We inspect and maintain solar parks and substations, and we build our own field equipment. Our crews need a low, six-wheeled, radio-controlled ground robot with a flat load deck, to carry instruments and tools along the rows.

1. Volume: 25 a year.
2. Payload: 60 kg on a flat, bare deck that takes an 800 x 600 mm crate, no more than 350 mm above the ground.
3. Size: at most 1,000 mm wide, for our gates, and 1,200 mm long with aerials. Empty mass at most 90 kg.
4. Motion, fully loaded: 1.0 m/s on the level, a sustained 15 degree climb, holding there with the power off, and turning on the spot on tarmac.
5. Ground: loose gravel, wet grass, stones 70 mm high under the belly, and kerbs struck at full speed.
6. Wheels: the 260 x 85 mm pneumatic wheels we stock (3 mm disc, 40 mm centre hole, four M8 on a 70 mm circle). Every tyre must be pumped up in place.
7. Supply: 24 V, with 700 W of rated motor power in all. It works for 1.5 hours and is charged without opening it.
8. Weather: IP54, -10 to 40 °C.
9. Safety: it stops when the radio link is lost, and has a stop button that works without software. A dead robot can be pushed away.
10. Signals: status sent back by radio, white light on the path, and a red warning ahead.
11. Cost: €9,000 each, with no more than €2,000 of tooling in total.
12. Making: our workshop turns, mills, welds and prints. Regular suppliers cast, forge, mould plastics and rubber, extrude, cut and fold sheet, plate, paint and build circuit boards.

## Design

**What the ground asks of the drive**

1. **Loads.** I estimate 70 kg empty and allow for 78, so 138 kg laden, or 1,354 N. A 15 degree slope takes 1,354 x sin 15 x 0.13 / 2 = 23 Nm a side. Rolling drag of 7% adds 6, making 29 Nm. Turning on the spot on firm ground needs about 43 Nm a side, an estimate to be tested. For a kerb strike I put 3,050 N, 2.25 times the laden weight, on one wheel station.

2. **Steering by speed difference.** Wheels steered like a car's need room to swing and still cannot turn the robot on the spot. Fixed axles need neither pivots nor linkages; the price is tyre scrub.

3. **Two motors, not six.** Six small gearmotors would need six driver channels, and a wheel in the air would waste its share. One 350 W motor a side, with its three axles chained together, sends its torque to whichever wheel grips. This serves the cost aim.

4. **Twin tyres.** Twelve 83 mm tyres carry 1,354 / 996 = 1.4 N per mm of width; six would carry 2.7 and sink deeper in gravel. The tyres are the only suspension.

**Fitting the drive between the wheels**

5. **Motors staggered.** Each motor with gearbox, brake and encoder is 220 mm long. End to end, with their 10 mm plates, they need 460 mm between the inner walls. The bay is 256, so the robot would grow from 875 to 1,079 mm and miss the gate. I put the left motor ahead of the middle axle and the right one behind. The batteries stand between them.

6. **Ratio.** The gearmotor gives 23.5 Nm at 120 rpm. Straight on the axle that falls short of 29 Nm. Sprockets of 17 and 27 teeth give 37 Nm, about 35 after losses, and 60 at peak. The axle turns at 75 rpm: 0.26 x π x 75 / 60 = 1.0 m/s. Peak chain pull is 40 / 0.0259 = 1,540 N, under the shaft's 1,900 N rating.

7. **Chains that open.** A closed belt could be changed only by drawing out the axles; ANSI 35 chain opens at a master link. Axles 29 links apart (276 mm) leave 16 mm between tyres. The motor plate swings on a pivot, and a jack screw sets the first chain. Each coupling chain has an idler on a clamped slide. At full travel, with all peak torque (63.5 Nm before losses) in one chain, it bears 2,315 x (0.33 + 0.24) = 1,320 N; its bearing's static rating is 3.1 kN.

8. **Axles.** Shared by both tyres of a twin, the kerb load acts 113.5 mm outside the outer bearing: 346 Nm on a 25 mm axle gives 226 MPa. On the outer tyre alone, 47 mm further out, it gives 3,050 x 0.1605 = 490 Nm, or 319 MPa, and C45 yields at 305. So the axles are turned from quenched and tempered 42CrMo4 bar (yield 750), which costs more. With the load shared and bearings 122.5 mm apart, and before chain pull, the 6205 takes 5.9 kN (rated 7.8) and the inner 6004 takes 2.8 (rated 5.0). The 6205 locates the axle and the 6004 floats.

9. **Wheel ends.** A spool-shaped hub carries a stocked wheel on each flange. An extension brings the inner valve out through a 12 mm hole drilled in the outer wheel's disc, so both are pumped up with one cover off. A conical spring under the M12 axle bolt keeps the aluminium stack clamped in the cold.

**A low hull that keeps water out**

10. **Everything below the deck.** The 100 mm motors on a plate above the 260 mm tyres would put the deck above 360 mm, over the limit of 350. In a hull between the wheels, motors and upright batteries leave it at 315.

11. **Folded aluminium.** A moulded or cast hull breaks the tooling limit. Hull and deck come to about 20 kg in 3 and 4 mm 5052; steel a third thinner would add 19 kg to the 78 allowed for and pass 90 kg. One folded strip forms nose, floor and tail. Two side walls close it, two inner walls carry motors and inner bearings, and 8 mm doublers back the outer bearings.

12. **Seals on solid stops.** Foam under deck and panels is squeezed from 3 to 2 mm, where spacers or the feet of studs stop it. O-rings seal housings and controls. V-rings run on stainless covers at the axles. A membrane vent lets the hull breathe.

**Power, stopping and signals**

13. **Supply.** Two 12.8 V, 20 Ah lithium iron phosphate batteries hold 512 Wh and in normal use give off no gas in the closed hull. When they refuse braking current, a chopper switches in a 1 ohm resistor at 30.5 V: 930 W for the length of a stop, into the tail's sheet.

14. **Brakes.** Each motor's 1 Nm spring brake holds 1 x 28 x 27 / 17 = 44 Nm a side; the slope needs 23. A pull handle frees both for pushing, and springs back when let go: locked open on a slope, it would let the robot run onto whoever pulled it.

15. **Stop.** The contactor, the driver's enable and the brakes are fed only through the contacts of two buttons, in series. One sits in the rear panel, inside the deck's edge, so a wall meets that edge before the button, and the deck stays bare. It is out of reach from ahead, so the second sits in the nose. The face there lies only 4 mm inside the deck's edge; a well 36 mm deep keeps the button 6 mm inside it, and leaves 12 mm for fingers round its 40 mm head.

16. **Radio, lamps and cables.** Command and telemetry use separate bands, since the whips stand only 156 mm apart. They lean back 14 degrees to clear the deck's edge. Two white and two red lamps sit in wells in the nose. Cables run in clips along the inner walls; only the two brake-release wires reach moving levers.

**Making 25 a year without moulds**

- Sheet and plate: laser cut and folded. Bearing seats are bored in line after welding, which would pull finished bores out of line.
- Cross straps, deck ribs and idler slides: sawn from stock sections.
- Axles, hubs, housings, spacers, posts, lamp cups, stop cup and axle bolts: turned; keyways milled or broached.
- Gaskets and pads: cut flat from foam. Name plate: laser-cut acrylic.
- Control board: etched and assembled outside.
- Bought: wheels, gearmotors, sprockets, chains, bearings, batteries, driver, radios, lamps and controls.

**Order of assembly and service**

1. Press nuts and studs into the loose sheets; weld, bore and coat the hull.
2. Fit inner housings and drive sprockets. Build each axle on the bench and push it in from outside: the 62 mm seat passes its 59 mm sprockets.
3. Tilt in the motors, close the chains, tension them and clamp the idlers.
4. Fit resistor, trays, batteries and both panels, then the harness.
5. Fit deck, wheels and whips.
6. Test stop, link loss and brake release on blocks.

For service, eight nuts free the deck, and every chain adjustment is reached from above.

**Check against the brief**

- Volume: met; no process needs more than 25 a year.
- Payload 60 kg: to be tested for deck sag; axles and bearings carry it.
- Crate: met; the deck is 950 x 692, and its cut corners clear 800 x 600.
- Deck height: met, 315 mm.
- Width: met, 875 mm over the hub screws. Length: met, about 1,075 mm from the deck's front edge to the whip tips.
- Mass: met by estimate, 70 to 78 kg.
- Speed: met by calculation, 1.0 m/s.
- Climb: torque met by calculation, 29 Nm against 35 rated. Whether the motors can sustain it in the closed hull at 40 °C isn't shown; their heating has to be worked out from their losses. Hold: met, 23 against 44.
- Turning on the spot: to be tested. 43 Nm is under the peak but over the rating, so long turning heats the motors; thermistors cut the current back.
- Gravel and grass: to be tested. Belly: 78 mm unladen, against stones of 70; laden, to be tested.
- Kerb: missed by both bearings at the assumed load; to be tested once they are changed. The axle holds that load, whether both tyres of a twin share it or the outer one takes it alone. Alone, it puts 3,050 x 160.5 / 122.5 = 4,000 N on the 6004, rated 5,000. On the left rear axle the chain pulls against the kerb's push, which loads the 6004 further: with all peak torque in it, by 2,315 x 67.7 / 122.5 = 1,280 N. That makes 5,280 N: missed. From the same kerb load the 6205 takes 3,050 x (160.5 + 122.5) / 122.5 = 7,050 N. On the left front axle the chain pulls the same way and, with all peak torque in it, adds 2,315 x 75 / 122.5 = 1,420 N. That makes 8,470 N, over the 7,800 rated: missed. Bearings with higher static ratings, in larger housings, must replace both before release, and after the kerb test their races must be checked for dents.
- Stocked wheels, pumped in place: met, once the outer discs are drilled for the inner valves.
- 24 V and 700 W: met. Running time: to be tested; 512 Wh lasts 2 hours at a mean 250 W.
- Charging closed: met above 0 °C, by a rear socket; missed below, where the batteries refuse charge. A heating mat with a thermostat, fed by the charger and never by the batteries, must warm them first; the model doesn't have one. Its power has to be worked out, and so has its feed, since the socket's plus is wired to the batteries.
- IP54 and -10 to 40 °C: to be tested.
- Link loss: to be tested. Stop without software: met, by a button at each end; from the sides the robot is stopped by radio. Whether a gloved hand can work the nose's button in its well must be tried.
- Pushing when dead: to be tested. The handle holds both brakes open while it is held out, but the push must still turn the gearboxes. The test must show that one person can hold it out and push at once.
- Status radio, white and red light: met.
- Cost and tooling: not costed; parts, work and tooling must be priced against the €9,000 and €2,000 before release. Two motors, folded sheet, stock sections and bought sprockets serve the first; the second comes down to drilling jigs and cutting dies for the foam, with no moulds.

design.py (build123d, millimetres) builds the pieces and their assembly, and ends with product, the parts list, where each made piece names the folder of its shop programs. Its other words: bodies: what moves as one, the first standing still; joins: how the copies of a body hold; joints: a tree, each at 0 in the pose drawn; holds_by: the pair that keeps a setting, or hand, or load; couples: gears, screws, belts and cables; rolls: how it runs on the floor; cables: drawn only; order: each copy with the way it comes from, and how far; show: about six seconds of the product at work; set: formed after fitting; along: threaded on before the wire is fixed; carries: the load of its use; yearly: how many are made in a year; spec: the ratings, loads, sizes and flows of such a product; drives: what moves each axis; tools: tool points with their payload. Part 1 of 3:

FILE: design.py
"""Six-wheeled skid-steer ground robot: welded aluminium hull, twin tyres, one chain drive a side."""
from math import atan2, cos, degrees, pi, radians, sin, sqrt, tan

from build123d import *


# The nose points to -y and the robot's left is +x. Each side has a frame of its own on the middle axle:
# u along the hull, v up, w outward. The right side is the left one turned half round.
LEFT, RIGHT = SIDES = (1, -1)

# Sheet
THIN, WALL, THICK, DOUBLER, PLATE = 2, 3, 4, 8, 10
BEND_R = {THIN: 2, WALL: 4, THICK: 5}
FOAM, GASKET_GAP = 3, 2  # free and squeezed
TAB_PLAY = 0.2
CLEAR = {3: 3.4, 4: 4.5, 5: 5.5, 6: 6.6, 8: 9}
COARSE = {3: 0.5, 4: 0.7, 5: 0.8, 6: 1, 8: 1.25, 10: 1.5, 12: 1.75}
CLINCH = {4: (5.4, 7.9, 2), 5: (6.4, 8.7, 2), 8: (10.5, 12.7, 5.5)}  # self-clinching nuts: hole, body, height
LEAD_IN = 0.5
EDGE_BREAK = 0.4  # milled on the open edges of deck, side walls, light panel and rear panel, which are too large to tumble; left off the solids
GASKET_STOP = 8  # spacer in a gasket's screw hole, so that the screw clamps metal
PANEL_GROOVE, LAMP_GROOVE, SMALL_GROOVE = (14, 16.7, 1.55), (12, 14.7, 1.55), (6, 8.05, 1.15)  # radii and depth for O-rings 28 x 2, 24 x 2 and 12 x 1.5, squeezed 23%

# Chain, ANSI 35, and its sprockets
CHAIN_PITCH, ROLLER_D, CHAIN_WIDTH, LINK_T, LINK_HEIGHT, TOOTH = 9.525, 5.08, 4.8, 1.25, 9, 4.3
AXLE_TEETH, DRIVE_TEETH, MOTOR_TEETH = 18, 27, 17
COUPLING_SPAN, DRIVE_SPAN = 29, 15  # links in a straight run


def pitch_radius(teeth):
    return CHAIN_PITCH / 2 / sin(pi / teeth)


def polar(r, angle):
    return Vector(r * cos(radians(angle)), r * sin(radians(angle)))


def pairs(x, y):
    return [(i * x, j * y) for j in (-1, 1) for i in (-1, 1)]


def four_on(circle):
    return pairs(*tuple(polar(circle / 2, 45))[:2])


# Wheels
TYRE_D, TYRE_WIDTH = 260, 83
AXLE_Z = TYRE_D / 2
WHEEL_PITCH = COUPLING_SPAN * CHAIN_PITCH
AXLES_U = (-WHEEL_PITCH, 0, WHEEL_PITCH)
INNER_TYRE_W, OUTER_TYRE_W = 298, 392
CROWN_R, CROWN_ANGLE, TREAD_DEPTH, CARCASS = 52, 43, 3, 4
TREAD_BLOCKS, TREAD_ROWS, BLOCK = 44, 9, 14
BEAD_D, RIM_WIDTH, RIM_D, RIM_SHEET = 101.6, 54, 124, 1.5  # rim 2.10-4
RIM_PCD, RIM_PILOT = 70, 40
VALVE_D, VALVE_R, VALVE_Z, VALVE_TIP, VALVE_WAY = 7.7, BEAD_D / 2 - 12, 15, 31, 12  # Schrader, thread 8V1
EXTENSION, EXTENSION_THREAD, VALVE_PITCH = 100, 7, 25.4 / 32
COVER_D, COVER_OFFSET = 148, 38

# Deck
DECK_Z, DECK_LENGTH, DECK_WIDTH, DECK_CUT_X, DECK_CUT_Y, DECK_R = 315, 950, 692, 118, 90, 6
DECK_UNDER = DECK_Z - THICK
STUD_X, STUDS_Y = 241, (-420, -140, 140, 400)  # the middle ones lie between the tyres
DECK_STUDS = [(side * STUD_X, y) for side in SIDES for y in STUDS_Y]
STUD_FOOT, STUD_HOLE = (12, GASKET_GAP), 8  # a stud's foot or spacer is the gasket's stop
STUD_POCKET = (8.7, 2)  # blind hole for a concealed-head stud
RIB, RIB_LENGTH, RIBS_Y = 25, 430, (-415, 383)  # the front one clears the stop button's well

# Hull
HULL_HALF, NOSE_Y, TAIL_Y = 225, -471, 430
HULL_INSIDE = HULL_HALF - WALL
HULL_TOP = DECK_UNDER - GASKET_GAP
FRONT_Y = NOSE_Y + THIN + GASKET_GAP
KNEE_Y, KNEE_Z, CHIN_ANGLE = 337, 102, 38
BELLY_Y, BELLY_Z = 270, 78
FLOOR_Z = BELLY_Z + WALL
LIP, FLANGE_X, FLANGE_MITRE = 30, 252, (18, 14)  # the rim that carries the deck
FOLD_Z = HULL_TOP - WALL - BEND_R[WALL]
STRAP_Y, STRAP_WIDTH, STRAP_HEIGHT, STRAP_NOTCH = 205, 25, 50, 5
FLOOR_TABS_U, FLOOR_TAB = (-190, 190), 30

# Nose
LAMP_Z, RED_X, WHITE_X, LAMP_D = 258, 87, 168, 46
LAMPS_X = (-WHITE_X, -RED_X, RED_X, WHITE_X)
WELL_D, WELL_DEPTH = 58, 26
CUP_SPIGOT, CUP_D, CUP_FLOOR, CUP_WINDOW, LAMP_STEM, STEM_LENGTH = 61, 63, 3, 70, 20, 18
CUP_HOLE = LAMP_STEM + 0.5
PANEL_HALF_HEIGHT, PANEL_RETURN, PANEL_PLAY = HULL_TOP - LAMP_Z, 28, 1
PANEL_SCREW_Y, PANEL_SCREWS_Z = -455, (221, 256, 291)
RIVET_HOLE, RIVET_HEAD, RIVET_BULGE, RIVET_LENGTH, RIVET_THREAD = 7.1, (10, PANEL_PLAY), (9, 2), 16.5, (-5, -14)  # closed rivet nuts M5 as set; the panel bears on their heads
NOSE_STUDS = [(k * x, v) for k in (-1, 1) for x in (RED_X / 2, (RED_X + WHITE_X) / 2) for v in (-32, 32)]  # draw the panel onto its gasket
STOP_WELL_DEPTH, STOP_WELL_WIDER, NOSE_STOP_HEAD = 36, 6, 40  # the second stop button's well is so much wider than a lamp's; the button ends 2 behind the face

# Rear panel, x as seen from behind
REAR_Z, REAR_PANEL, REAR_OPENING = 240, (420, 110), (380, 74)
REAR_SCREWS = pairs(67, 47) + pairs(200, 47)
PANEL_HOLE, ISOLATOR_X, SOCKET_X, RELEASE_X, GLAND_HOLE = 22.3, 135, -128, -172, 12.3
GLANDS, VENT_AT, BREAKERS = [(-45, -24), (45, -24)], (45, 18), [(178, 18), (178, -18)]
NAME_PLATE, NAME_PLATE_AT = (88, 20, 3), (-133, -42)
KEY_NOTCH, NECK_LUG, CONTROL_FLANGE = (3.2, 24.1), (3, 12.7, 2.5), 36  # keyed cut-out of IEC 60947-5-1: width, overall; the lug in it: width, reach, height
STOP_HEAD, STOP_HEIGHT, STOP_DEPTH = 60, 34, 42  # in the panel's middle; like every control, it ends 5 or more inside the deck's edge
GUIDE_LENGTH, RELEASE_ROD, RELEASE_STROKE, SHEATH = 55, 6, 11, 5
BRACKET_X, BRACKET_Y, BRACKET_WIDTH, BRACKET_UP, BRACKET_OUT, BRACKET_SCREWS = 78, -6, 40, 34, 39, [(-9, 24), (9, 24)]
WHIP_SEAT, WHIP_STUD = 27, 10

# Whips
WHIP_LENGTH, WHIP_D, WHIP_COIL_AT, WHIP_RAKE, WHIP_SPLAY = 562, 4, 320, 14, 3.5

# Bearings and their housings
WHEEL_BEARING = dict(bore=25, d=52, width=15, ring=33.6, corner=1.1)  # 6205-2RS, held both ways
INNER_BEARING = dict(bore=20, d=42, width=12, ring=27, corner=0.6)  # 6004-2RS, floating
HOUSING_D, HOUSING_FLANGE, HOUSING_PILOT, HOUSING_SHOULDER, HOUSING_SCREWS = 86, 15, 62, 46, four_on(74)
HOUSING_GROOVE = (5, 2.7, 1.55)  # from the flange, width and depth for an O-ring 58 x 2, squeezed 23%
BEARING_SHIM, COVER_BORE = (42, 52, 1), 34
INNER_HOUSING_D, INNER_FLANGE, INNER_PILOT, INNER_MOUTH, INNER_SCREWS, BEARING_FLOAT = 80, 6, 56, 51, pairs(30, 18), 1  # the lower nuts keep 17 from the floor's seam
PILOT_FIT = 0.04  # pilots f7 in bores H8, which are cut in line after welding
SEAL_LEAD_ANGLE, SEAL_LEAD_DEPTH, SEAL_LEAD_ROUND = 20, 1.5, 2  # the O-ring's lead-in to ISO 3601-2: one cone through the side wall, so deep into the doubler, rounded into the bore
DOUBLER_HALF, DOUBLER_KEEL = 48, 43
BAY_HALF = 128

# Axle, from the collar inward. The end screw clamps both inner rings, the spacers and the sprockets against the collar
AXLE_D, JOURNAL_D, COLLAR_D, AXLE_FILLET = WHEEL_BEARING["bore"], INNER_BEARING["bore"], 32, 1
AXLE_FIT, SEAT_FIT = 0.02, 0.01  # h7 under hub and sprockets, k5 under the bearings
SPROCKET_LENGTH, DRIVE_SPROCKET_LENGTH, MOTOR_SPROCKET_LENGTH, BEARING_SPACER = 20, 28, 25, 38
COUPLING_HUB, DRIVE_HUB, MOTOR_HUB = 43, 50, 40
THRUST_RING, END_WASHER, END_GAP, END_THREAD = (JOURNAL_D + 0.2, 30, 3), (8.4, 28, 4), 0.5, 19
COLLAR_W = HULL_HALF + HOUSING_FLANGE - BEARING_SHIM[2]
OUTER_BEARING_W = COLLAR_W - WHEEL_BEARING["width"]
OUTER_SPROCKET_W = OUTER_BEARING_W - BEARING_SPACER - SPROCKET_LENGTH
INNER_SPROCKET_W = OUTER_SPROCKET_W - SPROCKET_LENGTH
DRIVE_SPROCKET_W = INNER_SPROCKET_W - DRIVE_SPROCKET_LENGTH
INNER_BEARING_W = DRIVE_SPROCKET_W - THRUST_RING[2] - INNER_BEARING["width"]
AXLE_START, JOURNAL_END = INNER_BEARING_W + END_GAP, DRIVE_SPROCKET_W + END_GAP
KEY, KEY_HEIGHT, KEY_DEPTH, HUB_KEYWAY = 8, 7, 4, 3.3  # DIN 6885, 8 x 7
SPROCKET_KEY_LENGTH = SPROCKET_LENGTH - END_GAP  # shorter than its sprocket, so that the end screw clamps the hubs and not the keys
AXLE_TURN = 40  # the keys lie on top while the axles go in

# Hub
HUB_FLANGE_D, HUB_FLANGE, HUB_WAIST, HUB_PILOT, HUB_KEY_LENGTH = 88, 14, 42, 4, 50
HUB_W = INNER_TYRE_W + RIM_SHEET - HUB_PILOT
HUB_LENGTH = OUTER_TYRE_W - INNER_TYRE_W - 2 * RIM_SHEET + 2 * HUB_PILOT
HUB_KEY_W = HUB_W + HUB_LENGTH / 2
INNER_COVER_W = INNER_TYRE_W - COVER_OFFSET - THIN
HUB_COVER_W = OUTER_TYRE_W + COVER_OFFSET
SPACER_BORE, SPACER_D, SPACER_LENGTH = AXLE_D + 0.2, COLLAR_D, HUB_W - INNER_COVER_W - THIN
AXLE_END = HUB_W + HUB_LENGTH - 1
BOLT_D, BOLT_CORE, AXLE_THREAD = 12, 10.2, 22
BOLT_AF, BOLT_HEX, BOLT_POST_D, BOLT_SHANK, BOLT_THREAD = 27, 8, 24, 28, 14
BOLT_RELIEF = (9.4, 4)  # diameter, width
HUB_WASHER = (13, 35, 5)
# DIN 6796, 3.95 high when free, 40 kN a mm. The bolt's 16.7 kN falls to 13.5 at -20 C, when the aluminium has shrunk and bedded in by 0.1
HUB_SPRING = dict(bore=13, d=29, t=3, height=3.5)
BOLT_POST = HUB_COVER_W - HUB_W - HUB_LENGTH - HUB_WASHER[2] - HUB_SPRING["height"]

# Gearmotor
MOTOR_ANGLE = AXLE_TURN + 10 * 360 / DRIVE_TEETH
WRAP_AXLE, WRAP_MOTOR = 7, 4  # links on each half of the wrap
LEAVES_AXLE = polar(pitch_radius(DRIVE_TEETH), 180 - WRAP_AXLE * 360 / DRIVE_TEETH)
MEETS_MOTOR = polar(pitch_radius(MOTOR_TEETH), WRAP_MOTOR * 360 / MOTOR_TEETH)
MOTOR_CENTRES = LEAVES_AXLE.X - MEETS_MOTOR.X + sqrt((DRIVE_SPAN * CHAIN_PITCH) ** 2 - (LEAVES_AXLE.Y - MEETS_MOTOR.Y) ** 2)
MOTOR_U, MOTOR_V, _ = polar(MOTOR_CENTRES, MOTOR_ANGLE)
MOTOR_TURN = MOTOR_ANGLE - 3.5 * 360 / MOTOR_TEETH
MOTOR_W = BAY_HALF - PLATE
GEARBOX, MOTOR, BRAKE, ENCODER = (90, 78), (100, 102), (80, 28), (50, 12)  # diameter, length
MOTOR_PILOT, MOTOR_SCREWS, MOTOR_SINK = 60, four_on(80), 2.24 * 6
SHAFT_D, SHAFT_LENGTH, SHAFT_COLLAR = 22, 48, (30, 10)
MOTOR_KEY, MOTOR_KEY_LENGTH, MOTOR_KEY_DEPTH, MOTOR_KEYWAY = 6, 22, 3.5, 2.8  # DIN 6885, 6 x 6
MOTOR_SPROCKET_W = INNER_SPROCKET_W - TOOTH  # teeth toward the gearbox, 26 from its face
MOTOR_SPACER = (SHAFT_D + 0.2, SHAFT_COLLAR[0], MOTOR_SPROCKET_W - MOTOR_W - SHAFT_COLLAR[1])
LEVER_ROOT, LEVER_ARM = (0, 44, -22), 44  # the brake's hand release

# Motor plate, about the motor's axis. It swings on the pivot screw, and a jack screw from above lifts it to tension the chain
PLATE_OUTLINE, PLATE_TOP = [(-56, -60), (40, -60), (70, 32), (70, 62)], 76
PIVOT_AT, JACK_AT, FOOT_AT = CLAMP_SCREWS = (55, 48), (-40, 54), (-43, -40)
PIVOT_HOLE, JACK_D, JACK_LENGTH, JACK_SLEEVE, CLAMP_WASHER = 8.2, 5, 30, (8.2, 12, PLATE - 0.5), (8.4, 23, 4)
SWING = (-1, 5)  # degrees: slack to close the master link, and 9 mm of chain taken up, or 1.8% of wear
MOTOR_WINDOW, MOTOR_WINDOW_AT = 74, (-2, 2)

# Chain idlers: a ball-bearing sprocket near mid-span, on a slide that is clamped to a bulkhead across the chain bay
IDLER_TEETH, IDLER_HUB, IDLER_LINKS = 16, 37, 12  # links from the middle axle
IDLER_BEARING = dict(bore=12, d=32, width=10, ring=18.4, corner=0.6)  # 6201-2RS, static rating 3.1 kN
IDLER_DROP, IDLER_TRAVEL = 10, (2, 40)  # as set on a new chain. At 40 it has taken up 12 mm, or 1.7% of wear, and bears 1.3 kN at peak torque
IDLER_U, IDLER_LEVEL = IDLER_LINKS * CHAIN_PITCH, pitch_radius(AXLE_TEETH) + pitch_radius(IDLER_TEETH)
IDLER_V = IDLER_LEVEL - IDLER_DROP
CHAINS_W = [w + SPROCKET_LENGTH - TOOTH / 2 for w in (OUTER_SPROCKET_W, INNER_SPROCKET_W)]
POST_BORE, POST_JOURNAL, POST_COLLAR = 8.2, (IDLER_BEARING["bore"] - SEAT_FIT, IDLER_BEARING["width"] - END_GAP), (18, 5)  # journal g6
IDLER_WASHER = (8.4, 18, 4)
SLIDE, SLIDE_END, SLIDE_SCREWS = 20, 12, (81, 106)  # square bar; its screws lie so far above the idler
SLIDE_OFFSET = IDLER_BEARING["width"] / 2 + POST_COLLAR[1] + SLIDE / 2  # from the chain's plane
BULKHEAD_U, BULKHEAD_V, BULKHEAD_TOP = IDLER_U - SLIDE / 2 - DOUBLER / 2, 80, 169
BULKHEAD_TAB, BULKHEAD_TAB_V = 20, 108

# Batteries
BATTERY, BATTERY_Y, BATTERY_POSTS = (181, 77, 167), 38.6, (78, 27)
LIP_PAD, LIP_PAD_SQUEEZED = (140, 12, 5), 3.5  # foam takes up the batteries' scatter of 1 mm
PAN_INSIDE = (BATTERY[0] + 2 * LIP_PAD_SQUEEZED, 2 * BATTERY_Y + BATTERY[1] + 2 * LIP_PAD_SQUEEZED)
PAN, PAN_HEIGHT = [size + 2 * THIN for size in PAN_INSIDE], 18
PAD, PAD_SQUEEZED, PAD_WINDOW = 10, 7, (126, 102)
BATTERY_Z = FLOOR_Z + THIN + PAD_SQUEEZED
CLAMP_Z = BATTERY_Z + BATTERY[2] + PAD_SQUEEZED
CLAMP, CLAMP_LIP = (246, 66), 14
FUSE_HOLES = [(-36, 0), (36, 0)]  # the main fuse stands on the clamp

# Inner wall and trays
INNER_WALL_END, INNER_WALL_STEP, SHELF_X, SHELF_SCREW_X = 385, 235, 98, 110
INNER_WALL_TOP = DECK_UNDER - STRAP_HEIGHT + STRAP_NOTCH - AXLE_Z
CLAMP_SHELF, CLAMP_SCREW_Y = 70, 14
TRAY_Z, TRAY_Y, TRAY_SHELF, TRAY_SCREW_Y = 199, 318, 100, 35
TRAY_TOP = TRAY_Z + WALL
POWER_TRAY, CONTROL_TRAY = (424, 154), (250, 130)
TRAY_SCREWS = pairs(SHELF_SCREW_X, TRAY_SCREW_Y)
CLIPS_U, CLIP_Z, CLIP = (-48, 0, 48), 225, 32

# On the power tray: place, and screw holes about it
DRIVER_AT, DRIVER_HOLES = (0, -22), pairs(51, 38)
CONTACTOR_AT, CONTACTOR_HOLES = (-148, -36), [(0, -29), (0, 29)]
DIODE_AT, DIODE_HOLES = (-84, -10), [(0, -20), (0, 20)]
RESISTOR_AT, RESISTOR_HOLES = (-190, -36), [(-13, -20), (13, 20)]
RADIOS_AT, RADIO_HOLES = [(148, 16), (191, 16)], [(-11, -36), (11, 36)]
CHOPPER_AT, CHOPPER_HOLES = (80, -20), [(0, -36), (0, 36)]
UNIT_FOOT = 3
UNIT_SCREWS = [(x + dx, y + dy) for (x, y), holes in [(DRIVER_AT, DRIVER_HOLES), (CONTACTOR_AT, CONTACTOR_HOLES), (CHOPPER_AT, CHOPPER_HOLES),
               (DIODE_AT, DIODE_HOLES), (RESISTOR_AT, RESISTOR_HOLES), *[(at, RADIO_HOLES) for at in RADIOS_AT]] for dx, dy in holes]
DRIVER_POSTS = {name: (14 * k - 35, -34, 24) for k, name in enumerate(("left A", "left B", "plus", "minus", "right A", "right B"))}

# Dump resistor, on the tail's slope, which carries off its heat
DUMP_X, DUMP_Y, DUMP, DUMP_BODY, DUMP_STUDS, DUMP_STUD = -10, 385, (165, 60, 30), 135, pairs(75, 18), (5, 12)

# Control board and its keyed sockets: x, y, poles
BOARD, BOARD_T, BOARD_HOLES, STANDOFF = (180, 90), 1.6, pairs(85, 40) + [(0, -40), (0, 40)], (4.2, 12)
BOARD_R, BOARD_Z = 3, TRAY_Z + STANDOFF[1]
SOCKETS = {"supply": (-72, 36, 2), "contactor": (-57, 36, 3), "left encoder": (-40, 36, 4), "left brake": (-23, 36, 2),
           "right brake": (-11, 36, 2), "right encoder": (13, 36, 4), "driver": (31, 36, 7), "stop": (46, 36, 2),
           "command radio": (58, 36, 4), "telemetry radio": (72, 36, 4), "left thermistor": (52, -5, 2), "right thermistor": (52, 5, 2),
           "right white": (-66, -36, 2), "right red": (-40, -36, 2), "left red": (40, -36, 2), "left white": (66, -36, 2), "nose stop": (-20, -36, 2)}

UPRIGHT = (Align.CENTER, Align.CENTER, Align.MIN)
HANGING = (Align.CENTER, Align.CENTER, Align.MAX)
FLIP = Rot(180, 0, 0)


# ---------------------------------------------------------------- sketches that several pieces share

def chin_z(y):
    return KNEE_Z + (abs(y) - KNEE_Y) * tan(radians(CHIN_ANGLE))


KEEL = [(FRONT_Y, chin_z(FRONT_Y)), (-KNEE_Y, KNEE_Z), (-BELLY_Y, BELLY_Z), (BELLY_Y, BELLY_Z), (KNEE_Y, KNEE_Z), (TAIL_Y, chin_z(TAIL_Y))]
TAIL_SLOPE = Location((DUMP_X, DUMP_Y, chin_z(DUMP_Y)), (CHIN_ANGLE, 0, 0))  # on the outer face, with z inward


def folded(outside, t, plane=Plane.XY):
    """The section of a sheet whose outer face follows the points and bends to the left."""
    with BuildSketch(plane) as section:
        with BuildLine():
            FilletPolyline(*outside, radius=BEND_R[t] + t)
            offset(amount=t, side=Side.LEFT)
        make_face()
    return section.sketch


def hull_profile(side):
    """The hull's outside up to the fold of its rim, in a side's frame."""
    points = [(side * y, z - AXLE_Z) for y, z in [(FRONT_Y, FOLD_Z), *KEEL, (TAIL_Y, FOLD_Z)]][::side]
    with BuildSketch() as profile:
        with BuildLine():
            FilletPolyline(*points, radius=BEND_R[WALL] + WALL)
            Line(points[-1], points[0])
        make_face()
    return profile.sketch


def turned(points):
    """A half section for a revolve about z, from (radius, z) points."""
    with BuildSketch(Plane.XZ) as section:
        with BuildLine():
            Polyline(*points, close=True)
        make_face()
    return section.sketch


def groove(sizes, way=1):
    """An O-ring's groove in the face z = 0, outward, as points of a half section."""
    inside, outside, depth = sizes
    return [(inside, 0), (inside, way * depth), (outside, way * depth), (outside, 0)]


def hexagon(across_flats, z=0):
    with BuildSketch(Plane.XY.offset(z)) as outline:
        RegularPolygon(across_flats / 2, 6, major_radius=False)
    return outline.sketch


def holed_rectangle(size, radius, *holes):
    """A rounded rectangle with holes, given as (diameter, places)."""
    with BuildSketch() as outline:
        RectangleRounded(*size, radius)
        for d, places in holes:
            with Locations(*places):
                Circle(d / 2, mode=Mode.SUBTRACT)
    return outline.sketch


def housing_seat(z):
    """The half section of a bearing housing's seat in doubler and side wall, which meet at z. The O-ring first touches the cone behind their seam."""
    bore, knee = HOUSING_PILOT / 2, z - SEAL_LEAD_DEPTH
    mouth = bore + (WALL + SEAL_LEAD_DEPTH) * tan(radians(SEAL_LEAD_ANGLE))
    with BuildSketch(Plane.XZ) as section:
        with BuildLine():
            FilletPolyline((mouth, z + WALL), (bore, knee), (bore, z - DOUBLER), radius=SEAL_LEAD_ROUND)
            Polyline((bore, z - DOUBLER), (0, z - DOUBLER), (0, z + WALL), (mouth, z + WALL))
        make_face()
    return section.sketch


def about_motor(places):
    return [(MOTOR_U + u, MOTOR_V + v) for u, v in places]


# ---------------------------------------------------------------- hull

def make_tub():
    """Front wall, chin, floor, tail and rear wall in one folded strip."""
    with BuildPart() as tub:
        extrude(folded([(FRONT_Y + LIP, HULL_TOP), (FRONT_Y, HULL_TOP), *KEEL, (TAIL_Y, HULL_TOP), (TAIL_Y - LIP, HULL_TOP)], WALL, Plane.YZ), HULL_INSIDE, both=True)
        with BuildSketch(Plane.XZ.offset(-FRONT_Y)):
            with Locations(*[(x, LAMP_Z) for x in LAMPS_X]):
                Circle(CUP_WINDOW / 2)
            with Locations((0, LAMP_Z)):
                Circle((CUP_WINDOW + STOP_WELL_WIDER) / 2)
            with Locations(*[(x, LAMP_Z + v) for x, v in NOSE_STUDS]):
                Circle(STUD_HOLE / 2)
        extrude(amount=-WALL, mode=Mode.SUBTRACT)
        with BuildSketch(Plane.XZ.offset(-TAIL_Y)):
            with Locations((0, REAR_Z)):
                RectangleRounded(*REAR_OPENING, 8)
                with Locations(*REAR_SCREWS):
                    Circle(CLINCH[4][0] / 2)
        extrude(amount=WALL, mode=Mode.SUBTRACT)
        with BuildSketch(Plane.XY.offset(BELLY_Z)):  # slots for the inner walls' tabs, welded shut
            with Locations(*[(side * (BAY_HALF + THICK / 2), u) for side in SIDES for u in FLOOR_TABS_U]):
                Rectangle(THICK + TAB_PLAY, FLOOR_TAB + TAB_PLAY)
        extrude(amount=WALL, mode=Mode.SUBTRACT)
        with BuildSketch(Plane(TAIL_SLOPE)):
            with Locations(*DUMP_STUDS):
                Circle(DUMP_STUD[0] / 2)
        extrude(amount=WALL, mode=Mode.SUBTRACT)
    return tub.part


def side_wall(side):
    reach, top = FLANGE_X - HULL_INSIDE, HULL_TOP - AXLE_Z
    with BuildPart() as wall:
        extrude(hull_profile(side), WALL)
        rim = folded([(FOLD_Z - AXLE_Z - 10, 0), (top, 0), (top, reach)], WALL, Plane.YZ.offset(side * FRONT_Y))
        extrude(rim, TAIL_Y - FRONT_Y, dir=(side, 0, 0))
        with BuildSketch(Plane.XZ.offset(-top)):  # the rim follows the deck's cut corner
            with BuildLine():
                Polyline((side * FRONT_Y, reach - FLANGE_MITRE[0]), (side * FRONT_Y, reach), (side * (FRONT_Y + FLANGE_MITRE[1]), reach), close=True)
            make_face()
            with Locations(*[(side * y, STUD_X - HULL_INSIDE) for y in STUDS_Y]):
                Circle(STUD_HOLE / 2)
        extrude(amount=WALL, dir=(0, -1, 0), mode=Mode.SUBTRACT)
        with BuildSketch():
            with Locations(*[(u, 0) for u in AXLES_U]):  # screws of the bearing housings
                with Locations(*HOUSING_SCREWS):
                    Circle(CLEAR[5] / 2)
            with Locations(*[(side * PANEL_SCREW_Y, z - AXLE_Z) for z in PANEL_SCREWS_Z]):
                Circle(RIVET_HOLE / 2)
        extrude(amount=WALL, mode=Mode.SUBTRACT)
        for u in AXLES_U:  # seats of the bearing housings
            revolve(Pos(u, 0) * housing_seat(0), Axis((u, 0, 0), (0, 0, 1)), mode=Mode.SUBTRACT)
    return wall.part


def make_left_side_wall():
    return side_wall(LEFT)


def make_right_side_wall():
    return side_wall(RIGHT)


def make_inner_wall():
    """Carries the inner bearings, the motor and the bulkheads."""
    drop = THICK + BEND_R[THICK] + THICK  # from a shelf's face down to the edge that it stands on
    shelves = [(0, CLAMP_SHELF, CLAMP_Z - AXLE_Z, CLAMP_SCREW_Y), *[(u, TRAY_SHELF, TRAY_Z - AXLE_Z, TRAY_SCREW_Y) for u in (-TRAY_Y, TRAY_Y)]]
    with BuildPart() as wall:
        with BuildSketch():
            add(hull_profile(LEFT))
            offset(amount=-WALL)
            with Locations((0, INNER_WALL_TOP)):
                Rectangle(2 * INNER_WALL_END, 2 * DECK_Z, align=(Align.CENTER, Align.MAX), mode=Mode.INTERSECT)
            with Locations(*[(k * (INNER_WALL_STEP + 100), TRAY_Z - AXLE_Z - drop) for k in (-1, 1)]):
                RectangleRounded(200, 200, 6, align=(Align.CENTER, Align.MIN), mode=Mode.SUBTRACT)
            with Locations((0, CLAMP_Z - AXLE_Z - drop)):
                Rectangle(CLAMP_SHELF + 4 * THICK, 50, align=(Align.CENTER, Align.MIN), mode=Mode.SUBTRACT)
            with Locations((-STRAP_Y, INNER_WALL_TOP), (STRAP_Y, INNER_WALL_TOP)):
                Rectangle(STRAP_WIDTH + TAB_PLAY, 2 * STRAP_NOTCH, mode=Mode.SUBTRACT)
            with Locations(*[(u, FLOOR_Z - AXLE_Z) for u in FLOOR_TABS_U]):
                Rectangle(FLOOR_TAB, 2 * WALL)
            with Locations(*[(u, 0) for u in AXLES_U]):
                Circle(INNER_PILOT / 2, mode=Mode.SUBTRACT)
                with Locations(*INNER_SCREWS):
                    Circle(CLINCH[5][0] / 2, mode=Mode.SUBTRACT)
            with Locations(*about_motor([MOTOR_WINDOW_AT])):  # the motor is tilted in with its sprocket on
                Circle(MOTOR_WINDOW / 2, mode=Mode.SUBTRACT)
            with Locations(*about_motor(CLAMP_SCREWS)):
                Circle(CLINCH[8][0] / 2, mode=Mode.SUBTRACT)
            with Locations((-BULKHEAD_U, BULKHEAD_TAB_V), (BULKHEAD_U, BULKHEAD_TAB_V)):
                Rectangle(DOUBLER + 2 * TAB_PLAY, BULKHEAD_TAB + TAB_PLAY, mode=Mode.SUBTRACT)
            with Locations((-MOTOR_U, 15)):  # hand hole
                RectangleRounded(80, 70, 20, mode=Mode.SUBTRACT)
        extrude(amount=THICK)
        for u, width, v, screws in shelves:
            extrude(folded([(v, SHELF_X - BAY_HALF), (v, THICK), (v - drop, THICK)], THICK, Plane.YZ.offset(u)), width / 2, both=True)
            with BuildSketch(Plane.XZ.offset(-v)):
                with Locations((u - screws, SHELF_SCREW_X - BAY_HALF), (u + screws, SHELF_SCREW_X - BAY_HALF)):
                    Circle(CLINCH[5][0] / 2)
            extrude(amount=THICK, mode=Mode.SUBTRACT)
    return wall.part


def make_bearing_doubler():  # its lower edges follow the floor
    rise = DOUBLER_HALF * (KNEE_Z - BELLY_Z) / (KNEE_Y - BELLY_Y)
    with BuildPart() as doubler:
        with BuildSketch() as outline:
            Polygon((0, -DOUBLER_KEEL), (DOUBLER_HALF, rise - DOUBLER_KEEL), (DOUBLER_HALF, DOUBLER_HALF), (-DOUBLER_HALF, DOUBLER_HALF), (-DOUBLER_HALF, rise - DOUBLER_KEEL), align=None)
            fillet(outline.vertices(), 15)
            with Locations(*HOUSING_SCREWS):
                Circle(5 / 2, mode=Mode.SUBTRACT)
        extrude(amount=DOUBLER)
        revolve(housing_seat(DOUBLER), Axis.Z, mode=Mode.SUBTRACT)
    return doubler.part


def make_idler_bulkhead():
    """Welded across a chain bay, with a slot for the slide of either chain's idler."""
    wall, rise = BAY_HALF + THICK, BULKHEAD_TOP - INNER_WALL_TOP
    low, high = IDLER_LEVEL - IDLER_TRAVEL[1] + SLIDE_SCREWS[0], IDLER_LEVEL - IDLER_TRAVEL[0] + SLIDE_SCREWS[1]
    with BuildPart() as bulkhead:
        with BuildSketch():
            Polygon((wall, BULKHEAD_V), (HULL_INSIDE, BULKHEAD_V), (HULL_INSIDE, BULKHEAD_TOP), (wall + rise, BULKHEAD_TOP), (wall, INNER_WALL_TOP), align=None)
            with Locations((wall, BULKHEAD_TAB_V)):
                Rectangle(2 * (THICK - LEAD_IN), BULKHEAD_TAB)
            with Locations(*[(w + SLIDE_OFFSET, (low + high) / 2) for w in CHAINS_W]):
                SlotCenterToCenter(high - low, CLEAR[8], rotation=90, mode=Mode.SUBTRACT)
        extrude(amount=DOUBLER)
    return bulkhead.part


def make_cross_strap():  # ties the four walls and carries the deck's middle
    with BuildPart() as strap:
        with BuildSketch(Plane.YZ):
            Rectangle(STRAP_WIDTH, STRAP_HEIGHT)
            Rectangle(STRAP_WIDTH - 2 * THIN, STRAP_HEIGHT - 2 * THIN, mode=Mode.SUBTRACT)
        extrude(amount=HULL_INSIDE, both=True)
    return strap.part


def make_deck():
    x, y = DECK_WIDTH / 2, DECK_LENGTH / 2
    half = [(x - DECK_CUT_X, -y), (x, DECK_CUT_Y - y), (x, y - DECK_CUT_Y), (x - DECK_CUT_X, y)]
    with BuildPart() as deck:
        with BuildSketch() as outline:
            Polygon(*half, *[(-a, -b) for a, b in half], align=None)
            fillet(outline.vertices(), DECK_R)
        extrude(amount=THICK)
        with Locations(*DECK_STUDS):
            Cylinder(STUD_POCKET[0] / 2, STUD_POCKET[1], align=UPRIGHT, mode=Mode.SUBTRACT)
    return deck.part


def make_deck_rib():  # keeps the deck's end flat on its gasket
    with BuildPart() as rib:
        with BuildSketch(Plane.YZ):
            Rectangle(RIB, RIB)
            Rectangle(RIB - 2 * THIN, RIB - 2 * THIN, mode=Mode.SUBTRACT)
        extrude(amount=RIB_LENGTH / 2, both=True)
    return rib.part


def make_deck_gasket():
    x, inside = FLANGE_X - 1, HULL_HALF + BEND_R[WALL] + 1
    half = [(x - FLANGE_MITRE[0], FRONT_Y + 2), (x, FRONT_Y + 2 + FLANGE_MITRE[1]), (x, TAIL_Y - 2)]
    with BuildPart() as gasket:
        with BuildSketch():
            Polygon(*half, *[(-a, b) for a, b in half[::-1]], align=None)
            with Locations((0, (FRONT_Y + TAIL_Y) / 2)):
                RectangleRounded(2 * inside, TAIL_Y - FRONT_Y - 2 * LIP + 2, 5, mode=Mode.SUBTRACT)
            with Locations(*DECK_STUDS):
                Circle(STUD_FOOT[0] / 2 + 0.5, mode=Mode.SUBTRACT)
        extrude(amount=FOAM)
    return gasket.part


# ---------------------------------------------------------------- nose

def make_light_panel():
    """Its face lies at z = 0; its returns wrap round the side walls."""
    half, fold = HULL_HALF + PANEL_PLAY + THIN, THIN + BEND_R[THIN]
    with BuildPart() as panel:
        extrude(folded([(half, -PANEL_RETURN), (half, 0), (-half, 0), (-half, -PANEL_RETURN)], THIN, Plane.XZ), PANEL_HALF_HEIGHT, both=True)
        with Locations(*[(k * half, FOLD_Z - 1 - LAMP_Z) for k in (-1, 1)]):  # the returns stop under the hull's rim
            Box(2 * (fold + 1), PANEL_HALF_HEIGHT, 3 * PANEL_RETURN, align=(Align.CENTER, Align.MIN, Align.CENTER), mode=Mode.SUBTRACT)
        with BuildSketch():
            with Locations(*[(x, 0) for x in LAMPS_X]):
                Circle((CUP_SPIGOT + TAB_PLAY) / 2)
            Circle((CUP_SPIGOT + STOP_WELL_WIDER + TAB_PLAY) / 2)
        extrude(amount=-THIN, mode=Mode.SUBTRACT)
        with BuildSketch(Plane.YZ):
            with Locations(*[(z - LAMP_Z, NOSE_Y - PANEL_SCREW_Y) for z in PANEL_SCREWS_Z]):
                Circle(CLEAR[6] / 2)
        extrude(amount=half, both=True, mode=Mode.SUBTRACT)
    return panel.part


def make_light_gasket():
    with BuildPart() as gasket:
        extrude(holed_rectangle((2 * HULL_INSIDE, 2 * (FOLD_Z - LAMP_Z)), 3, (CUP_WINDOW, [(x, 0) for x in LAMPS_X]), (CUP_WINDOW + STOP_WELL_WIDER, [(0, 0)]), (STUD_FOOT[0] + 1, NOSE_STUDS)), FOAM)
    return gasket.part


def well_cup(depth, hole, wider=0):
    """The well that keeps a lamp or the stop button behind the face; its mouth lies at z = 0."""
    back, bore = -depth - CUP_FLOOR, hole / 2
    well, spigot, body = ((d + wider) / 2 for d in (WELL_D, CUP_SPIGOT, CUP_D))
    with BuildPart() as cup:
        revolve(turned([(well + LEAD_IN, 0), (spigot, 0), (spigot, -THIN), (body, -THIN), (body, back + 1), (body - 1, back),
                        (bore, back), (bore, -depth), (well, -depth), (well, -LEAD_IN)]), Axis.Z)
    return cup.part


def make_lamp_cup():
    return well_cup(WELL_DEPTH, CUP_HOLE)


def make_stop_cup():  # its floor is keyed like the rear panel's holes
    with BuildPart() as cup:
        add(well_cup(STOP_WELL_DEPTH, PANEL_HOLE, STOP_WELL_WIDER))
        with Locations((0, 0, -STOP_WELL_DEPTH)):
            Box(KEY_NOTCH[0], KEY_NOTCH[1] - PANEL_HOLE / 2, CUP_FLOOR, align=(Align.CENTER, Align.MIN, Align.MAX), mode=Mode.SUBTRACT)
    return cup.part


def make_lamp():
    with BuildPart() as lamp:
        revolve(turned([(0, -STEM_LENGTH), (LAMP_STEM / 2, -STEM_LENGTH), (LAMP_STEM / 2, 0), *groove(LAMP_GROOVE),
                        (LAMP_D / 2, 0), (LAMP_D / 2, 9), (LAMP_D / 2 - 1.5, 11), (LAMP_D / 2 - 4, 11), (LAMP_D / 2 - 4, 8), (0, 8)]), Axis.Z)
    return lamp.part


def make_lens(d, height):
    with BuildPart() as lens:
        with BuildSketch(Plane.XZ):
            with BuildLine():
                Polyline((0, height), (0, 8), (LAMP_D / 2 - 4, 8), (LAMP_D / 2 - 4, 11), (d / 2, 11.01), (d / 2, 12))
                RadiusArc((d / 2, 12), (0, height), -((d / 2) ** 2 + (height - 12) ** 2) / (2 * (height - 12)))
            make_face()
        revolve(axis=Axis.Z)
    return lens.part


# ---------------------------------------------------------------- tail

def bracket_place(k):
    return Pos(k * BRACKET_X, BRACKET_Y) * Rot(0, 0, -k * WHIP_SPLAY)


BRACKET_HOLES = [tuple((bracket_place(k) * Pos(*at)).position)[:2] for k in (-1, 1) for at in BRACKET_SCREWS]
WHIP_ON_BRACKET = Rot(WHIP_RAKE - 90, 0, 0) * Pos(0, -WHIP_SEAT, THICK)


def neck_lug():
    """The outline of the lug on a control's neck, which keeps its body from turning in the panel."""
    width, reach, _ = NECK_LUG
    with BuildSketch() as lug:
        with Locations((0, reach)):
            Rectangle(width, width, align=(Align.CENTER, Align.MAX))
    return lug.sketch


def make_rear_panel():
    controls = [(x, 0) for x in (0, ISOLATOR_X, SOCKET_X, RELEASE_X)]
    with BuildPart() as panel:
        with BuildSketch():
            add(holed_rectangle(REAR_PANEL, 8, (CLEAR[4], REAR_SCREWS), (PANEL_HOLE, controls), (GLAND_HOLE, [*GLANDS, VENT_AT, *BREAKERS]), (CLINCH[4][0], BRACKET_HOLES)))
            with Locations(*controls):
                Rectangle(KEY_NOTCH[0], KEY_NOTCH[1] - PANEL_HOLE / 2, align=(Align.CENTER, Align.MIN), mode=Mode.SUBTRACT)
        extrude(amount=WALL)
    return panel.part


def make_rear_gasket():
    with BuildPart() as gasket:
        with BuildSketch():
            add(holed_rectangle(REAR_PANEL, 8, (GASKET_STOP + TAB_PLAY, REAR_SCREWS)))
            RectangleRounded(*REAR_OPENING, 8, mode=Mode.SUBTRACT)
        extrude(amount=FOAM)
    return gasket.part


def make_name_plate():
    with BuildPart() as plate:
        extrude(holed_rectangle(NAME_PLATE[:2], 2), NAME_PLATE[2])
    return plate.part


def make_antenna_bracket():
    tip = polar(BRACKET_OUT, 90 + WHIP_RAKE)
    with BuildPart() as bracket:
        extrude(folded([(tip.X, tip.Y), (0, 0), (BRACKET_UP, 0)], THICK, Plane.YZ), BRACKET_WIDTH / 2, both=True)
        ends = bracket.edges().filter_by(lambda e: abs(e.length - THICK) < 0.01)
        fillet(ends, 5)
        with Locations(*BRACKET_SCREWS):
            Cylinder(CLEAR[4] / 2, THICK, align=UPRIGHT, mode=Mode.SUBTRACT)
        with Locations(WHIP_ON_BRACKET):
            Cylinder(WHIP_STUD / 2 + 0.25, THICK, align=HANGING, mode=Mode.SUBTRACT)
    return bracket.part


def make_whip():
    r, coil = WHIP_D / 2, WHIP_COIL_AT
    with BuildPart() as whip:
        revolve(turned([(0, -14), (WHIP_STUD / 2, -14), (WHIP_STUD / 2, 0), (8, 0), (8, 18), (4, 34), (r + 0.5, 36), (r + 0.5, coil - 12), (r + 2, coil - 9), (r + 2, coil + 9),
                        (r, coil + 12), (r, WHIP_LENGTH - 10), (r + 0.7, WHIP_LENGTH - 9), (r + 0.7, WHIP_LENGTH - 1), (r - 0.5, WHIP_LENGTH), (0, WHIP_LENGTH)]), Axis.Z)
    return whip.part


def make_stop_button(across=STOP_HEAD):  # palm head, turned to release
    flange, head = CONTROL_FLANGE / 2, across / 2
    with BuildPart() as button:
        with BuildSketch(Plane.XZ):
            with BuildLine():
                Polyline((0, STOP_HEIGHT), (0, -14), (11, -14), (11, 0), *groove(PANEL_GROOVE), (flange, 0), (flange, 10), (9, 12), (9, 19), (head, 22), (head, 27))
                TangentArc((0, STOP_HEIGHT), (head, 27), tangent=(1, 0))
            make_face()
        revolve(axis=Axis.Z)
        extrude(neck_lug(), -NECK_LUG[2])
    return button.part


def make_stop_contact():  # screws on behind the panel
    with BuildPart() as block:
        Cylinder(15, 12, align=HANGING)
        with Locations((0, 0, -12)):
            Box(30, 26, STOP_DEPTH - 12, align=HANGING)
        Cylinder(11, 12, align=HANGING, mode=Mode.SUBTRACT)
    return block.part


def make_isolator():
    with BuildPart() as switch:
        revolve(turned([(0, -36), (22, -36), (25, -32), (25, 0), *groove(PANEL_GROOVE, -1)[::-1], (11, 0), (11, 14), (0, 14)]), Axis.Z)
        extrude(neck_lug(), NECK_LUG[2])
        extrude(hexagon(8, 14), 10)
        with Locations((0, 0, 24)):
            Hole(4 / 2, 9)
        with Locations((-12, 0, -36), (12, 0, -36)):
            Cylinder(7, 7, align=HANGING)
            Cylinder(4, 16, align=HANGING)
    return switch.part


def make_isolator_handle():
    with BuildPart() as handle:
        Cylinder(10, 14, align=UPRIGHT)
        with BuildSketch(Plane.XY.offset(4)):
            with Locations((0, -8)):
                SlotOverall(46, 12, rotation=90)
        extrude(amount=14)
        extrude(hexagon(8.1), 9, mode=Mode.SUBTRACT)
        with Locations((0, 0, 18)):
            CounterBoreHole(CLEAR[4] / 2, 8.5 / 2, 4)
    return handle.part


def make_charge_socket():  # with its screw cap
    with BuildPart() as socket:
        revolve(turned([(0, -26), (9, -26), (9, -14), (11, -14), (11, 0), *groove(PANEL_GROOVE), (CONTROL_FLANGE / 2, 0), (CONTROL_FLANGE / 2, 3),
                        (12, 3), (12, 5), (14, 5), (14, 17), (12, 19), (0, 19)]), Axis.Z)
        extrude(neck_lug(), -NECK_LUG[2])
    return socket.part


def make_release_guide():  # holds the rod's return spring, its switch and the ends of both sheaths
    rod = RELEASE_ROD / 2 + 0.05
    with BuildPart() as guide:
        revolve(turned([(0, -GUIDE_LENGTH), (10, -GUIDE_LENGTH), (10, -14), (11, -14), (11, 0), *groove(PANEL_GROOVE), (CONTROL_FLANGE / 2, 0), (CONTROL_FLANGE / 2, 3),
                        (7, 5), (7, 16), (rod, 16), (rod, -30), (0, -30)]), Axis.Z)
        extrude(neck_lug(), -NECK_LUG[2])
    return guide.part


def make_release_handle():
    with BuildPart() as handle:
        revolve(turned([(0, -29), (RELEASE_ROD / 2, -29), (RELEASE_ROD / 2, 16), (6, 16), (6, 29), (0, 29)]), Axis.Z)
        with BuildSketch(Plane.XY.offset(25)):
            SlotOverall(56, 14, rotation=90)
        extrude(amount=10)
        fillet(handle.faces().sort_by(Axis.Z)[-1].edges(), 3)
    return handle.part


BREAKER_POSTS = [(x, 0, -40) for x in (-5, 5)]


def make_breaker():
    with BuildPart() as breaker:
        extrude(holed_rectangle((18, 20), 2), -34)
        revolve(turned(groove(SMALL_GROOVE, -1)), Axis.Z, mode=Mode.SUBTRACT)
        revolve(turned([(0, -2), (6, -2), (6, 11), (4, 11), (4, 16), (3, 17), (0, 17)]), Axis.Z)
        with Locations(*BREAKER_POSTS):
            Box(0.8, 6.3, 6, align=UPRIGHT)
    return breaker.part


def make_vent():
    with BuildPart() as vent:
        revolve(turned([(0, -10), (6, -10), *groove(SMALL_GROOVE)[1:], (9, 0), (9, 2), (8, 2), (8, 8), (7, 9), (0, 9)]), Axis.Z)
        extrude(hexagon(17, 2), 3)
    return vent.part


def make_gland():  # tightened on its coax
    with BuildPart() as gland:
        revolve(turned([(0, -10), (6, -10), *groove(SMALL_GROOVE)[1:], (9, 0), (9, 2), (6, 2), (6, 7), (8.4, 7), (8.4, 16), (6, 22), (0, 22)]), Axis.Z)
        extrude(hexagon(15, 2), 3.5)
        with Locations((0, 0, 22)):
            Hole(3 / 2)
    return gland.part


# ---------------------------------------------------------------- wheels

def tyre_section(inset):
    """The carcass under the tread, from bead to bead, or a line so far inside it."""
    centre = TYRE_D / 2 - TREAD_DEPTH - CROWN_R
    shoulder = polar(CROWN_R - inset, CROWN_ANGLE) + Vector(centre, 0)
    with BuildSketch(Plane.XZ) as section:
        with BuildLine():
            ThreePointArc((shoulder.X, -shoulder.Y), (centre + CROWN_R - inset, 0), shoulder)
            for k in (-1, 1):
                heel = (RIM_D / 2 + 1, k * (RIM_WIDTH / 2 - inset))
                ThreePointArc((shoulder.X, k * shoulder.Y), (95, k * (TYRE_WIDTH / 2 - inset)), heel)
            seat = BEAD_D / 2 + max(inset - CARCASS, 0)
            Polyline((heel[0], heel[1]), (seat, heel[1]), (seat, -heel[1]), (heel[0], -heel[1]))
        make_face()
    return section.sketch


def make_tyre():
    centre = TYRE_D / 2 - TREAD_DEPTH - CROWN_R
    with BuildPart() as tyre:
        revolve(tyre_section(0), Axis.Z)
        blocks = []
        for row in range(TREAD_ROWS):  # staggered diamonds
            lean = (2 * row / (TREAD_ROWS - 1) - 1) * (CROWN_ANGLE - 5)
            root = polar(CROWN_R - 2.2, lean) + Vector(centre, 0)
            with BuildSketch(Plane((root.X, 0, root.Y), x_dir=(0, 1, 0), z_dir=(cos(radians(lean)), 0, sin(radians(lean)))), mode=Mode.PRIVATE) as diamond:
                RegularPolygon(BLOCK / 2, 4)
            block = extrude(diamond.sketch, TREAD_DEPTH + 2.1, mode=Mode.PRIVATE)
            blocks += [place * block for place in PolarLocations(0, TREAD_BLOCKS, row % 2 * 180 / TREAD_BLOCKS).locations]
        add(blocks)
        revolve(tyre_section(CARCASS), Axis.Z, mode=Mode.SUBTRACT)
    return tyre.part


VALVE = Location((BEAD_D / 2 + 1, 0, VALVE_Z), (0, -90, 0))


def make_inner_tube():
    with BuildPart() as tube:
        revolve(tyre_section(CARCASS), Axis.Z)
        revolve(tyre_section(CARCASS + 1.2), Axis.Z, mode=Mode.SUBTRACT)
        with Locations(VALVE):  # bent valve
            Cylinder(4, 18, align=UPRIGHT)
        with Locations((VALVE_R, 0, VALVE_Z)):
            Cylinder(VALVE_D / 2, VALVE_TIP - VALVE_Z, align=UPRIGHT)
    return tube.part


def make_valve_extension():
    """Brings the inner tyre's valve out through the outer wheel, to just behind the hub cover."""
    r = VALVE_D / 2
    with BuildPart() as extension:
        revolve(turned([(r, 0), (5, 0), (5, 12), (3.5, 14), (3.5, EXTENSION - 9), (r, EXTENSION - 9), (r, EXTENSION), (1.5, EXTENSION), (1.5, EXTENSION_THREAD), (r, EXTENSION_THREAD)]), Axis.Z)
    return extension.part


def make_valve_cap():
    with BuildPart() as cap:
        revolve(turned([(VALVE_D / 2, 0), (5, 0), (5, 9), (4, 10), (0, 10), (0, EXTENSION_THREAD), (VALVE_D / 2, EXTENSION_THREAD)]), Axis.Z)
    return cap.part


def make_rim():
    """Two pressed halves back to back"""
    seat, t, half = BEAD_D / 2, RIM_SHEET, RIM_WIDTH / 2
    side = [(RIM_PILOT / 2, t), (seat - t - 2, t), (seat - t, t + 2), (seat - t, half + t), (RIM_D / 2, half + t), (RIM_D / 2, half), (seat, half)]
    with BuildPart() as rim:
        revolve(turned(side + [(r, -z) for r, z in side[::-1]]), Axis.Z)
        with PolarLocations(RIM_PCD / 2, 4, 45):
            Cylinder(CLEAR[8] / 2, 2 * t, mode=Mode.SUBTRACT)
        with Locations(VALVE):
            Cylinder(4.5, 5, align=UPRIGHT, mode=Mode.SUBTRACT)
        with Locations((-VALVE_R, 0)):  # for its twin's valve
            Cylinder(VALVE_WAY / 2, 2 * t, mode=Mode.SUBTRACT)
    return rim.part


def hub_outline():
    """(radius, z) from the inner end face out to the waist."""
    pilot, flange, back = RIM_PILOT / 2 - 0.1, HUB_FLANGE_D / 2, HUB_PILOT + HUB_FLANGE
    return [(pilot - LEAD_IN, 0), (pilot, LEAD_IN), (pilot, HUB_PILOT), (flange - 1, HUB_PILOT), (flange, HUB_PILOT + 1), (flange, back), (HUB_WAIST / 2, back)]

def make_hub():
    """A spool that carries a wheel on each flange"""
    half = [(AXLE_D / 2, LEAD_IN), (AXLE_D / 2 + LEAD_IN, 0), *hub_outline()]
    with BuildPart() as hub:
        revolve(turned(half + [(r, HUB_LENGTH - z) for r, z in half[::-1]]), Axis.Z)
        with PolarLocations(RIM_PCD / 2, 4, 45):
            Cylinder(8 / 2, HUB_LENGTH, align=UPRIGHT, mode=Mode.SUBTRACT)
        Box(AXLE_D / 2 + HUB_KEYWAY, KEY, HUB_LENGTH, align=(Align.MIN, Align.CENTER, Align.MIN), mode=Mode.SUBTRACT)
        with BuildSketch():  # the inner valve's way through both flanges
            SlotCenterPoint((HUB_FLANGE_D / 2, 0), (VALVE_R, 0), VALVE_WAY)
        extrude(amount=HUB_LENGTH, mode=Mode.SUBTRACT)
    return hub.part


def bush(bore, d, length):
    c, a, b = LEAD_IN, bore / 2, d / 2
    with BuildPart() as sleeve:
        revolve(turned([(a, c), (a + c, 0), (b - c, 0), (b, c), (b, length - c), (b - c, length), (a + c, length), (a, length - c)]), Axis.Z)
    return sleeve.part


def make_hub_spacer():
    return bush(SPACER_BORE, SPACER_D, SPACER_LENGTH)


def make_bearing_spacer():
    return bush(SPACER_BORE, SPACER_D, BEARING_SPACER)


def make_sprocket_spacer():
    return bush(SPACER_BORE, SPACER_D, SPROCKET_LENGTH)


def make_end_spacer():
    return bush(SPACER_BORE, SPACER_D, DRIVE_SPROCKET_LENGTH)


def cover_disc(hole, t):
    with BuildPart() as disc:
        with BuildSketch():
            Circle(COVER_D / 2)
            Circle(hole / 2, mode=Mode.SUBTRACT)
        extrude(amount=t)
    return disc.part


def make_hub_cover():
    return cover_disc(CLEAR[6], THICK)


def make_inner_cover():
    return cover_disc(AXLE_D + 2 * AXLE_FILLET + TAB_PLAY, THIN)


def axle_outline():
    """(radius, z) from the inner end, which is z = 0: journal, sprocket seat, bearing seat, collar, hub seat."""
    journal, slide, seat, collar, c = (JOURNAL_D + SEAT_FIT) / 2, (AXLE_D - AXLE_FIT) / 2, (AXLE_D + SEAT_FIT) / 2, COLLAR_D / 2, LEAD_IN
    step, bearing, a, b, end = (w - AXLE_START for w in (JOURNAL_END, OUTER_BEARING_W, COLLAR_W, INNER_COVER_W, AXLE_END))
    return [(journal - 1, 0), (journal, 1), (journal, step), (slide - 1, step), (slide, step + 1), (slide, bearing - 1), (seat, bearing), (seat, a),
            (collar - c, a), (collar, a + c), (collar, b - c), (collar - c, b), (slide, b), (slide, end - 1), (slide - 1, end)]


AXLE_ROOTS = (7, 12)  # the outline's corners beside the collar, which are rounded
KEYWAYS = [(w0 - AXLE_START, w1 - AXLE_START) for w0, w1 in (  # centres of the round ends
    (DRIVE_SPROCKET_W + 2, OUTER_SPROCKET_W + SPROCKET_LENGTH), (HUB_KEY_W - (HUB_KEY_LENGTH - KEY) / 2, HUB_KEY_W + (HUB_KEY_LENGTH - KEY) / 2))]


def make_axle():
    end, outline = AXLE_END - AXLE_START, axle_outline()
    with BuildPart() as axle:
        revolve(turned([(0, 0), *outline, (0, end)]), Axis.Z)
        roots = axle.edges().filter_by(GeomType.CIRCLE).filter_by(lambda e: any(abs(e.radius - outline[k][0]) + abs(e.arc_center.Z - outline[k][1]) < 0.01 for k in AXLE_ROOTS))
        fillet(roots, AXLE_FILLET)
        with BuildSketch(Plane.YZ.offset(AXLE_D / 2 - KEY_DEPTH)):
            for first, last in KEYWAYS:
                SlotCenterPoint((0, (first + last) / 2), (0, last), KEY)
        extrude(amount=KEY, mode=Mode.SUBTRACT)
        with Locations((0, 0, end)):
            Hole(BOLT_D / 2, AXLE_THREAD)
            Hole(BOLT_CORE / 2, AXLE_THREAD + 5)
        with Locations(FLIP):
            Hole(8 / 2, END_THREAD)
            Hole(6.8 / 2, END_THREAD + 4)
    return axle.part


def make_axle_bolt():
    """Clamps hub, spacer and inner cover against the axle's collar, through a conical spring."""
    r, post, c, neck, relief = BOLT_D / 2, BOLT_POST_D / 2, LEAD_IN, BOLT_RELIEF[0] / 2, BOLT_RELIEF[1]
    with BuildPart() as bolt:
        revolve(turned([(0, -BOLT_SHANK), (r - 1, -BOLT_SHANK), (r, 1 - BOLT_SHANK), (r, -relief), (neck, -relief), (neck, 0), (post, 0), (post, BOLT_POST - c), (post - c, BOLT_POST), (0, BOLT_POST)]), Axis.Z)
        extrude(hexagon(BOLT_AF), BOLT_HEX)
        with Locations((0, 0, BOLT_POST)):
            Hole(6 / 2, BOLT_THREAD)
            Hole(5 / 2, BOLT_THREAD + 3)
    return bolt.part


def make_key(width, height, length, round_ends=0):
    """Lies along z from 0, with its underside at x = 0; a single round end lies at z = 0."""
    with BuildPart() as key:
        with BuildSketch(Plane.YZ) as outline:
            Rectangle(width, length, align=(Align.CENTER, Align.MIN))
            if round_ends:
                fillet(outline.vertices().sort_by(Axis.Y)[:2 * round_ends], width / 2 - 0.01)
        extrude(amount=height)
    return key.part


def housing_outlines():
    """Outside from the pilot's end and bore from the flange's face, as (radius, z); the flange sits on z = 0."""
    pilot, flange, seat, back = (HOUSING_PILOT - PILOT_FIT) / 2, HOUSING_D / 2, WHEEL_BEARING["d"] / 2, -WALL - DOUBLER
    floor, top, c = OUTER_BEARING_W - HULL_HALF, HOUSING_FLANGE, LEAD_IN
    return ([(pilot - 1, back), (pilot, back + 1), (pilot, 0), (flange - c, 0), (flange, c), (flange, top - c), (flange - c, top)],
            [(seat + c, top), (seat, top - c), (seat, floor), (HOUSING_SHOULDER / 2, floor), (HOUSING_SHOULDER / 2, back)])


def make_bearing_housing():
    """Its pilot passes the side wall and sits in the doubler, and is wider than a coupling sprocket: the axle goes in built up."""
    outside, bore = housing_outlines()
    (near, width, depth), pilot = HOUSING_GROOVE, outside[1][0]
    with BuildPart() as housing:
        revolve(turned(outside + bore), Axis.Z)
        revolve(turned([(pilot, -near), (pilot - depth, -near), (pilot - depth, -near - width), (pilot, -near - width)]), Axis.Z, mode=Mode.SUBTRACT)
        with Locations(*HOUSING_SCREWS):
            Cylinder(CLEAR[5] / 2, HOUSING_FLANGE, align=UPRIGHT, mode=Mode.SUBTRACT)
    return housing.part


def make_bearing_cover():  # holds the outer ring, and is the V-ring's running face
    with BuildPart() as cover:
        with BuildSketch():
            Circle(HOUSING_D / 2)
            Circle(COVER_BORE / 2, mode=Mode.SUBTRACT)
            with Locations(*HOUSING_SCREWS):
                Circle(CLEAR[5] / 2, mode=Mode.SUBTRACT)
        extrude(amount=THIN)
    return cover.part


def inner_housing_outlines():
    """Outside from the boss's end and bore from the pilot's end, as (radius, z); the flange sits on z = 0."""
    boss, pilot, flange, seat, mouth, c = INNER_PILOT / 2, (INNER_PILOT - PILOT_FIT) / 2, INNER_HOUSING_D / 2, INNER_BEARING["d"] / 2, INNER_MOUTH / 2, LEAD_IN
    back = INNER_BEARING_W - BEARING_FLOAT - BAY_HALF
    floor = back + INNER_BEARING["width"] + 2 * BEARING_FLOAT
    return ([(boss - c, back), (boss, back + c), (boss, -INNER_FLANGE), (flange, -INNER_FLANGE), (flange, -c), (flange - c, 0), (pilot, 0), (pilot, THICK - c), (pilot - c, THICK)],
            [(mouth + c, THICK), (mouth, THICK - c), (mouth, floor), (seat, floor), (seat, back + c), (seat + c, back)])


def make_inner_housing():
    """Its mouth holds the drive sprocket's hub in line until the axle comes."""
    outside, bore = inner_housing_outlines()
    with BuildPart() as housing:
        revolve(turned(outside + bore), Axis.Z)
        with Locations(*INNER_SCREWS):
            Cylinder(CLEAR[5] / 2, INNER_FLANGE, align=HANGING, mode=Mode.SUBTRACT)
    return housing.part


def make_outer_ring(bore, d, width, ring, corner):  # with its balls and both seals
    lip, rim = ring / 2 + 0.1, d / 2 - 0.15 * (d - bore)
    half = [(lip, 0.5), (rim, 0.5), (rim, 0), (d / 2 - corner, 0), (d / 2, corner)]
    with BuildPart() as outer:
        revolve(turned(half + [(r, width - z) for r, z in half[::-1]]), Axis.Z)
    return outer.part


def make_inner_ring(bore, d, width, ring, corner):
    half = [(bore / 2, corner), (bore / 2 + corner, 0), (ring / 2, 0)]
    with BuildPart() as inner:
        revolve(turned(half + [(r, width - z) for r, z in half[::-1]]), Axis.Z)
    return inner.part


def make_v_ring():
    """As fitted: 6 wide, stretched on the axle, its lip pressed on the bearing cover."""
    r, bore = COLLAR_D / 2, COLLAR_D / 2 - 0.4
    with BuildPart() as seal:
        revolve(turned([(bore, 6), (bore, 2.2), (r + 4, -0.2), (r + 4.8, 0.4), (r + 2, 2.4), (r + 4, 2.8), (r + 3.4, 6)]), Axis.Z)
    return seal.part
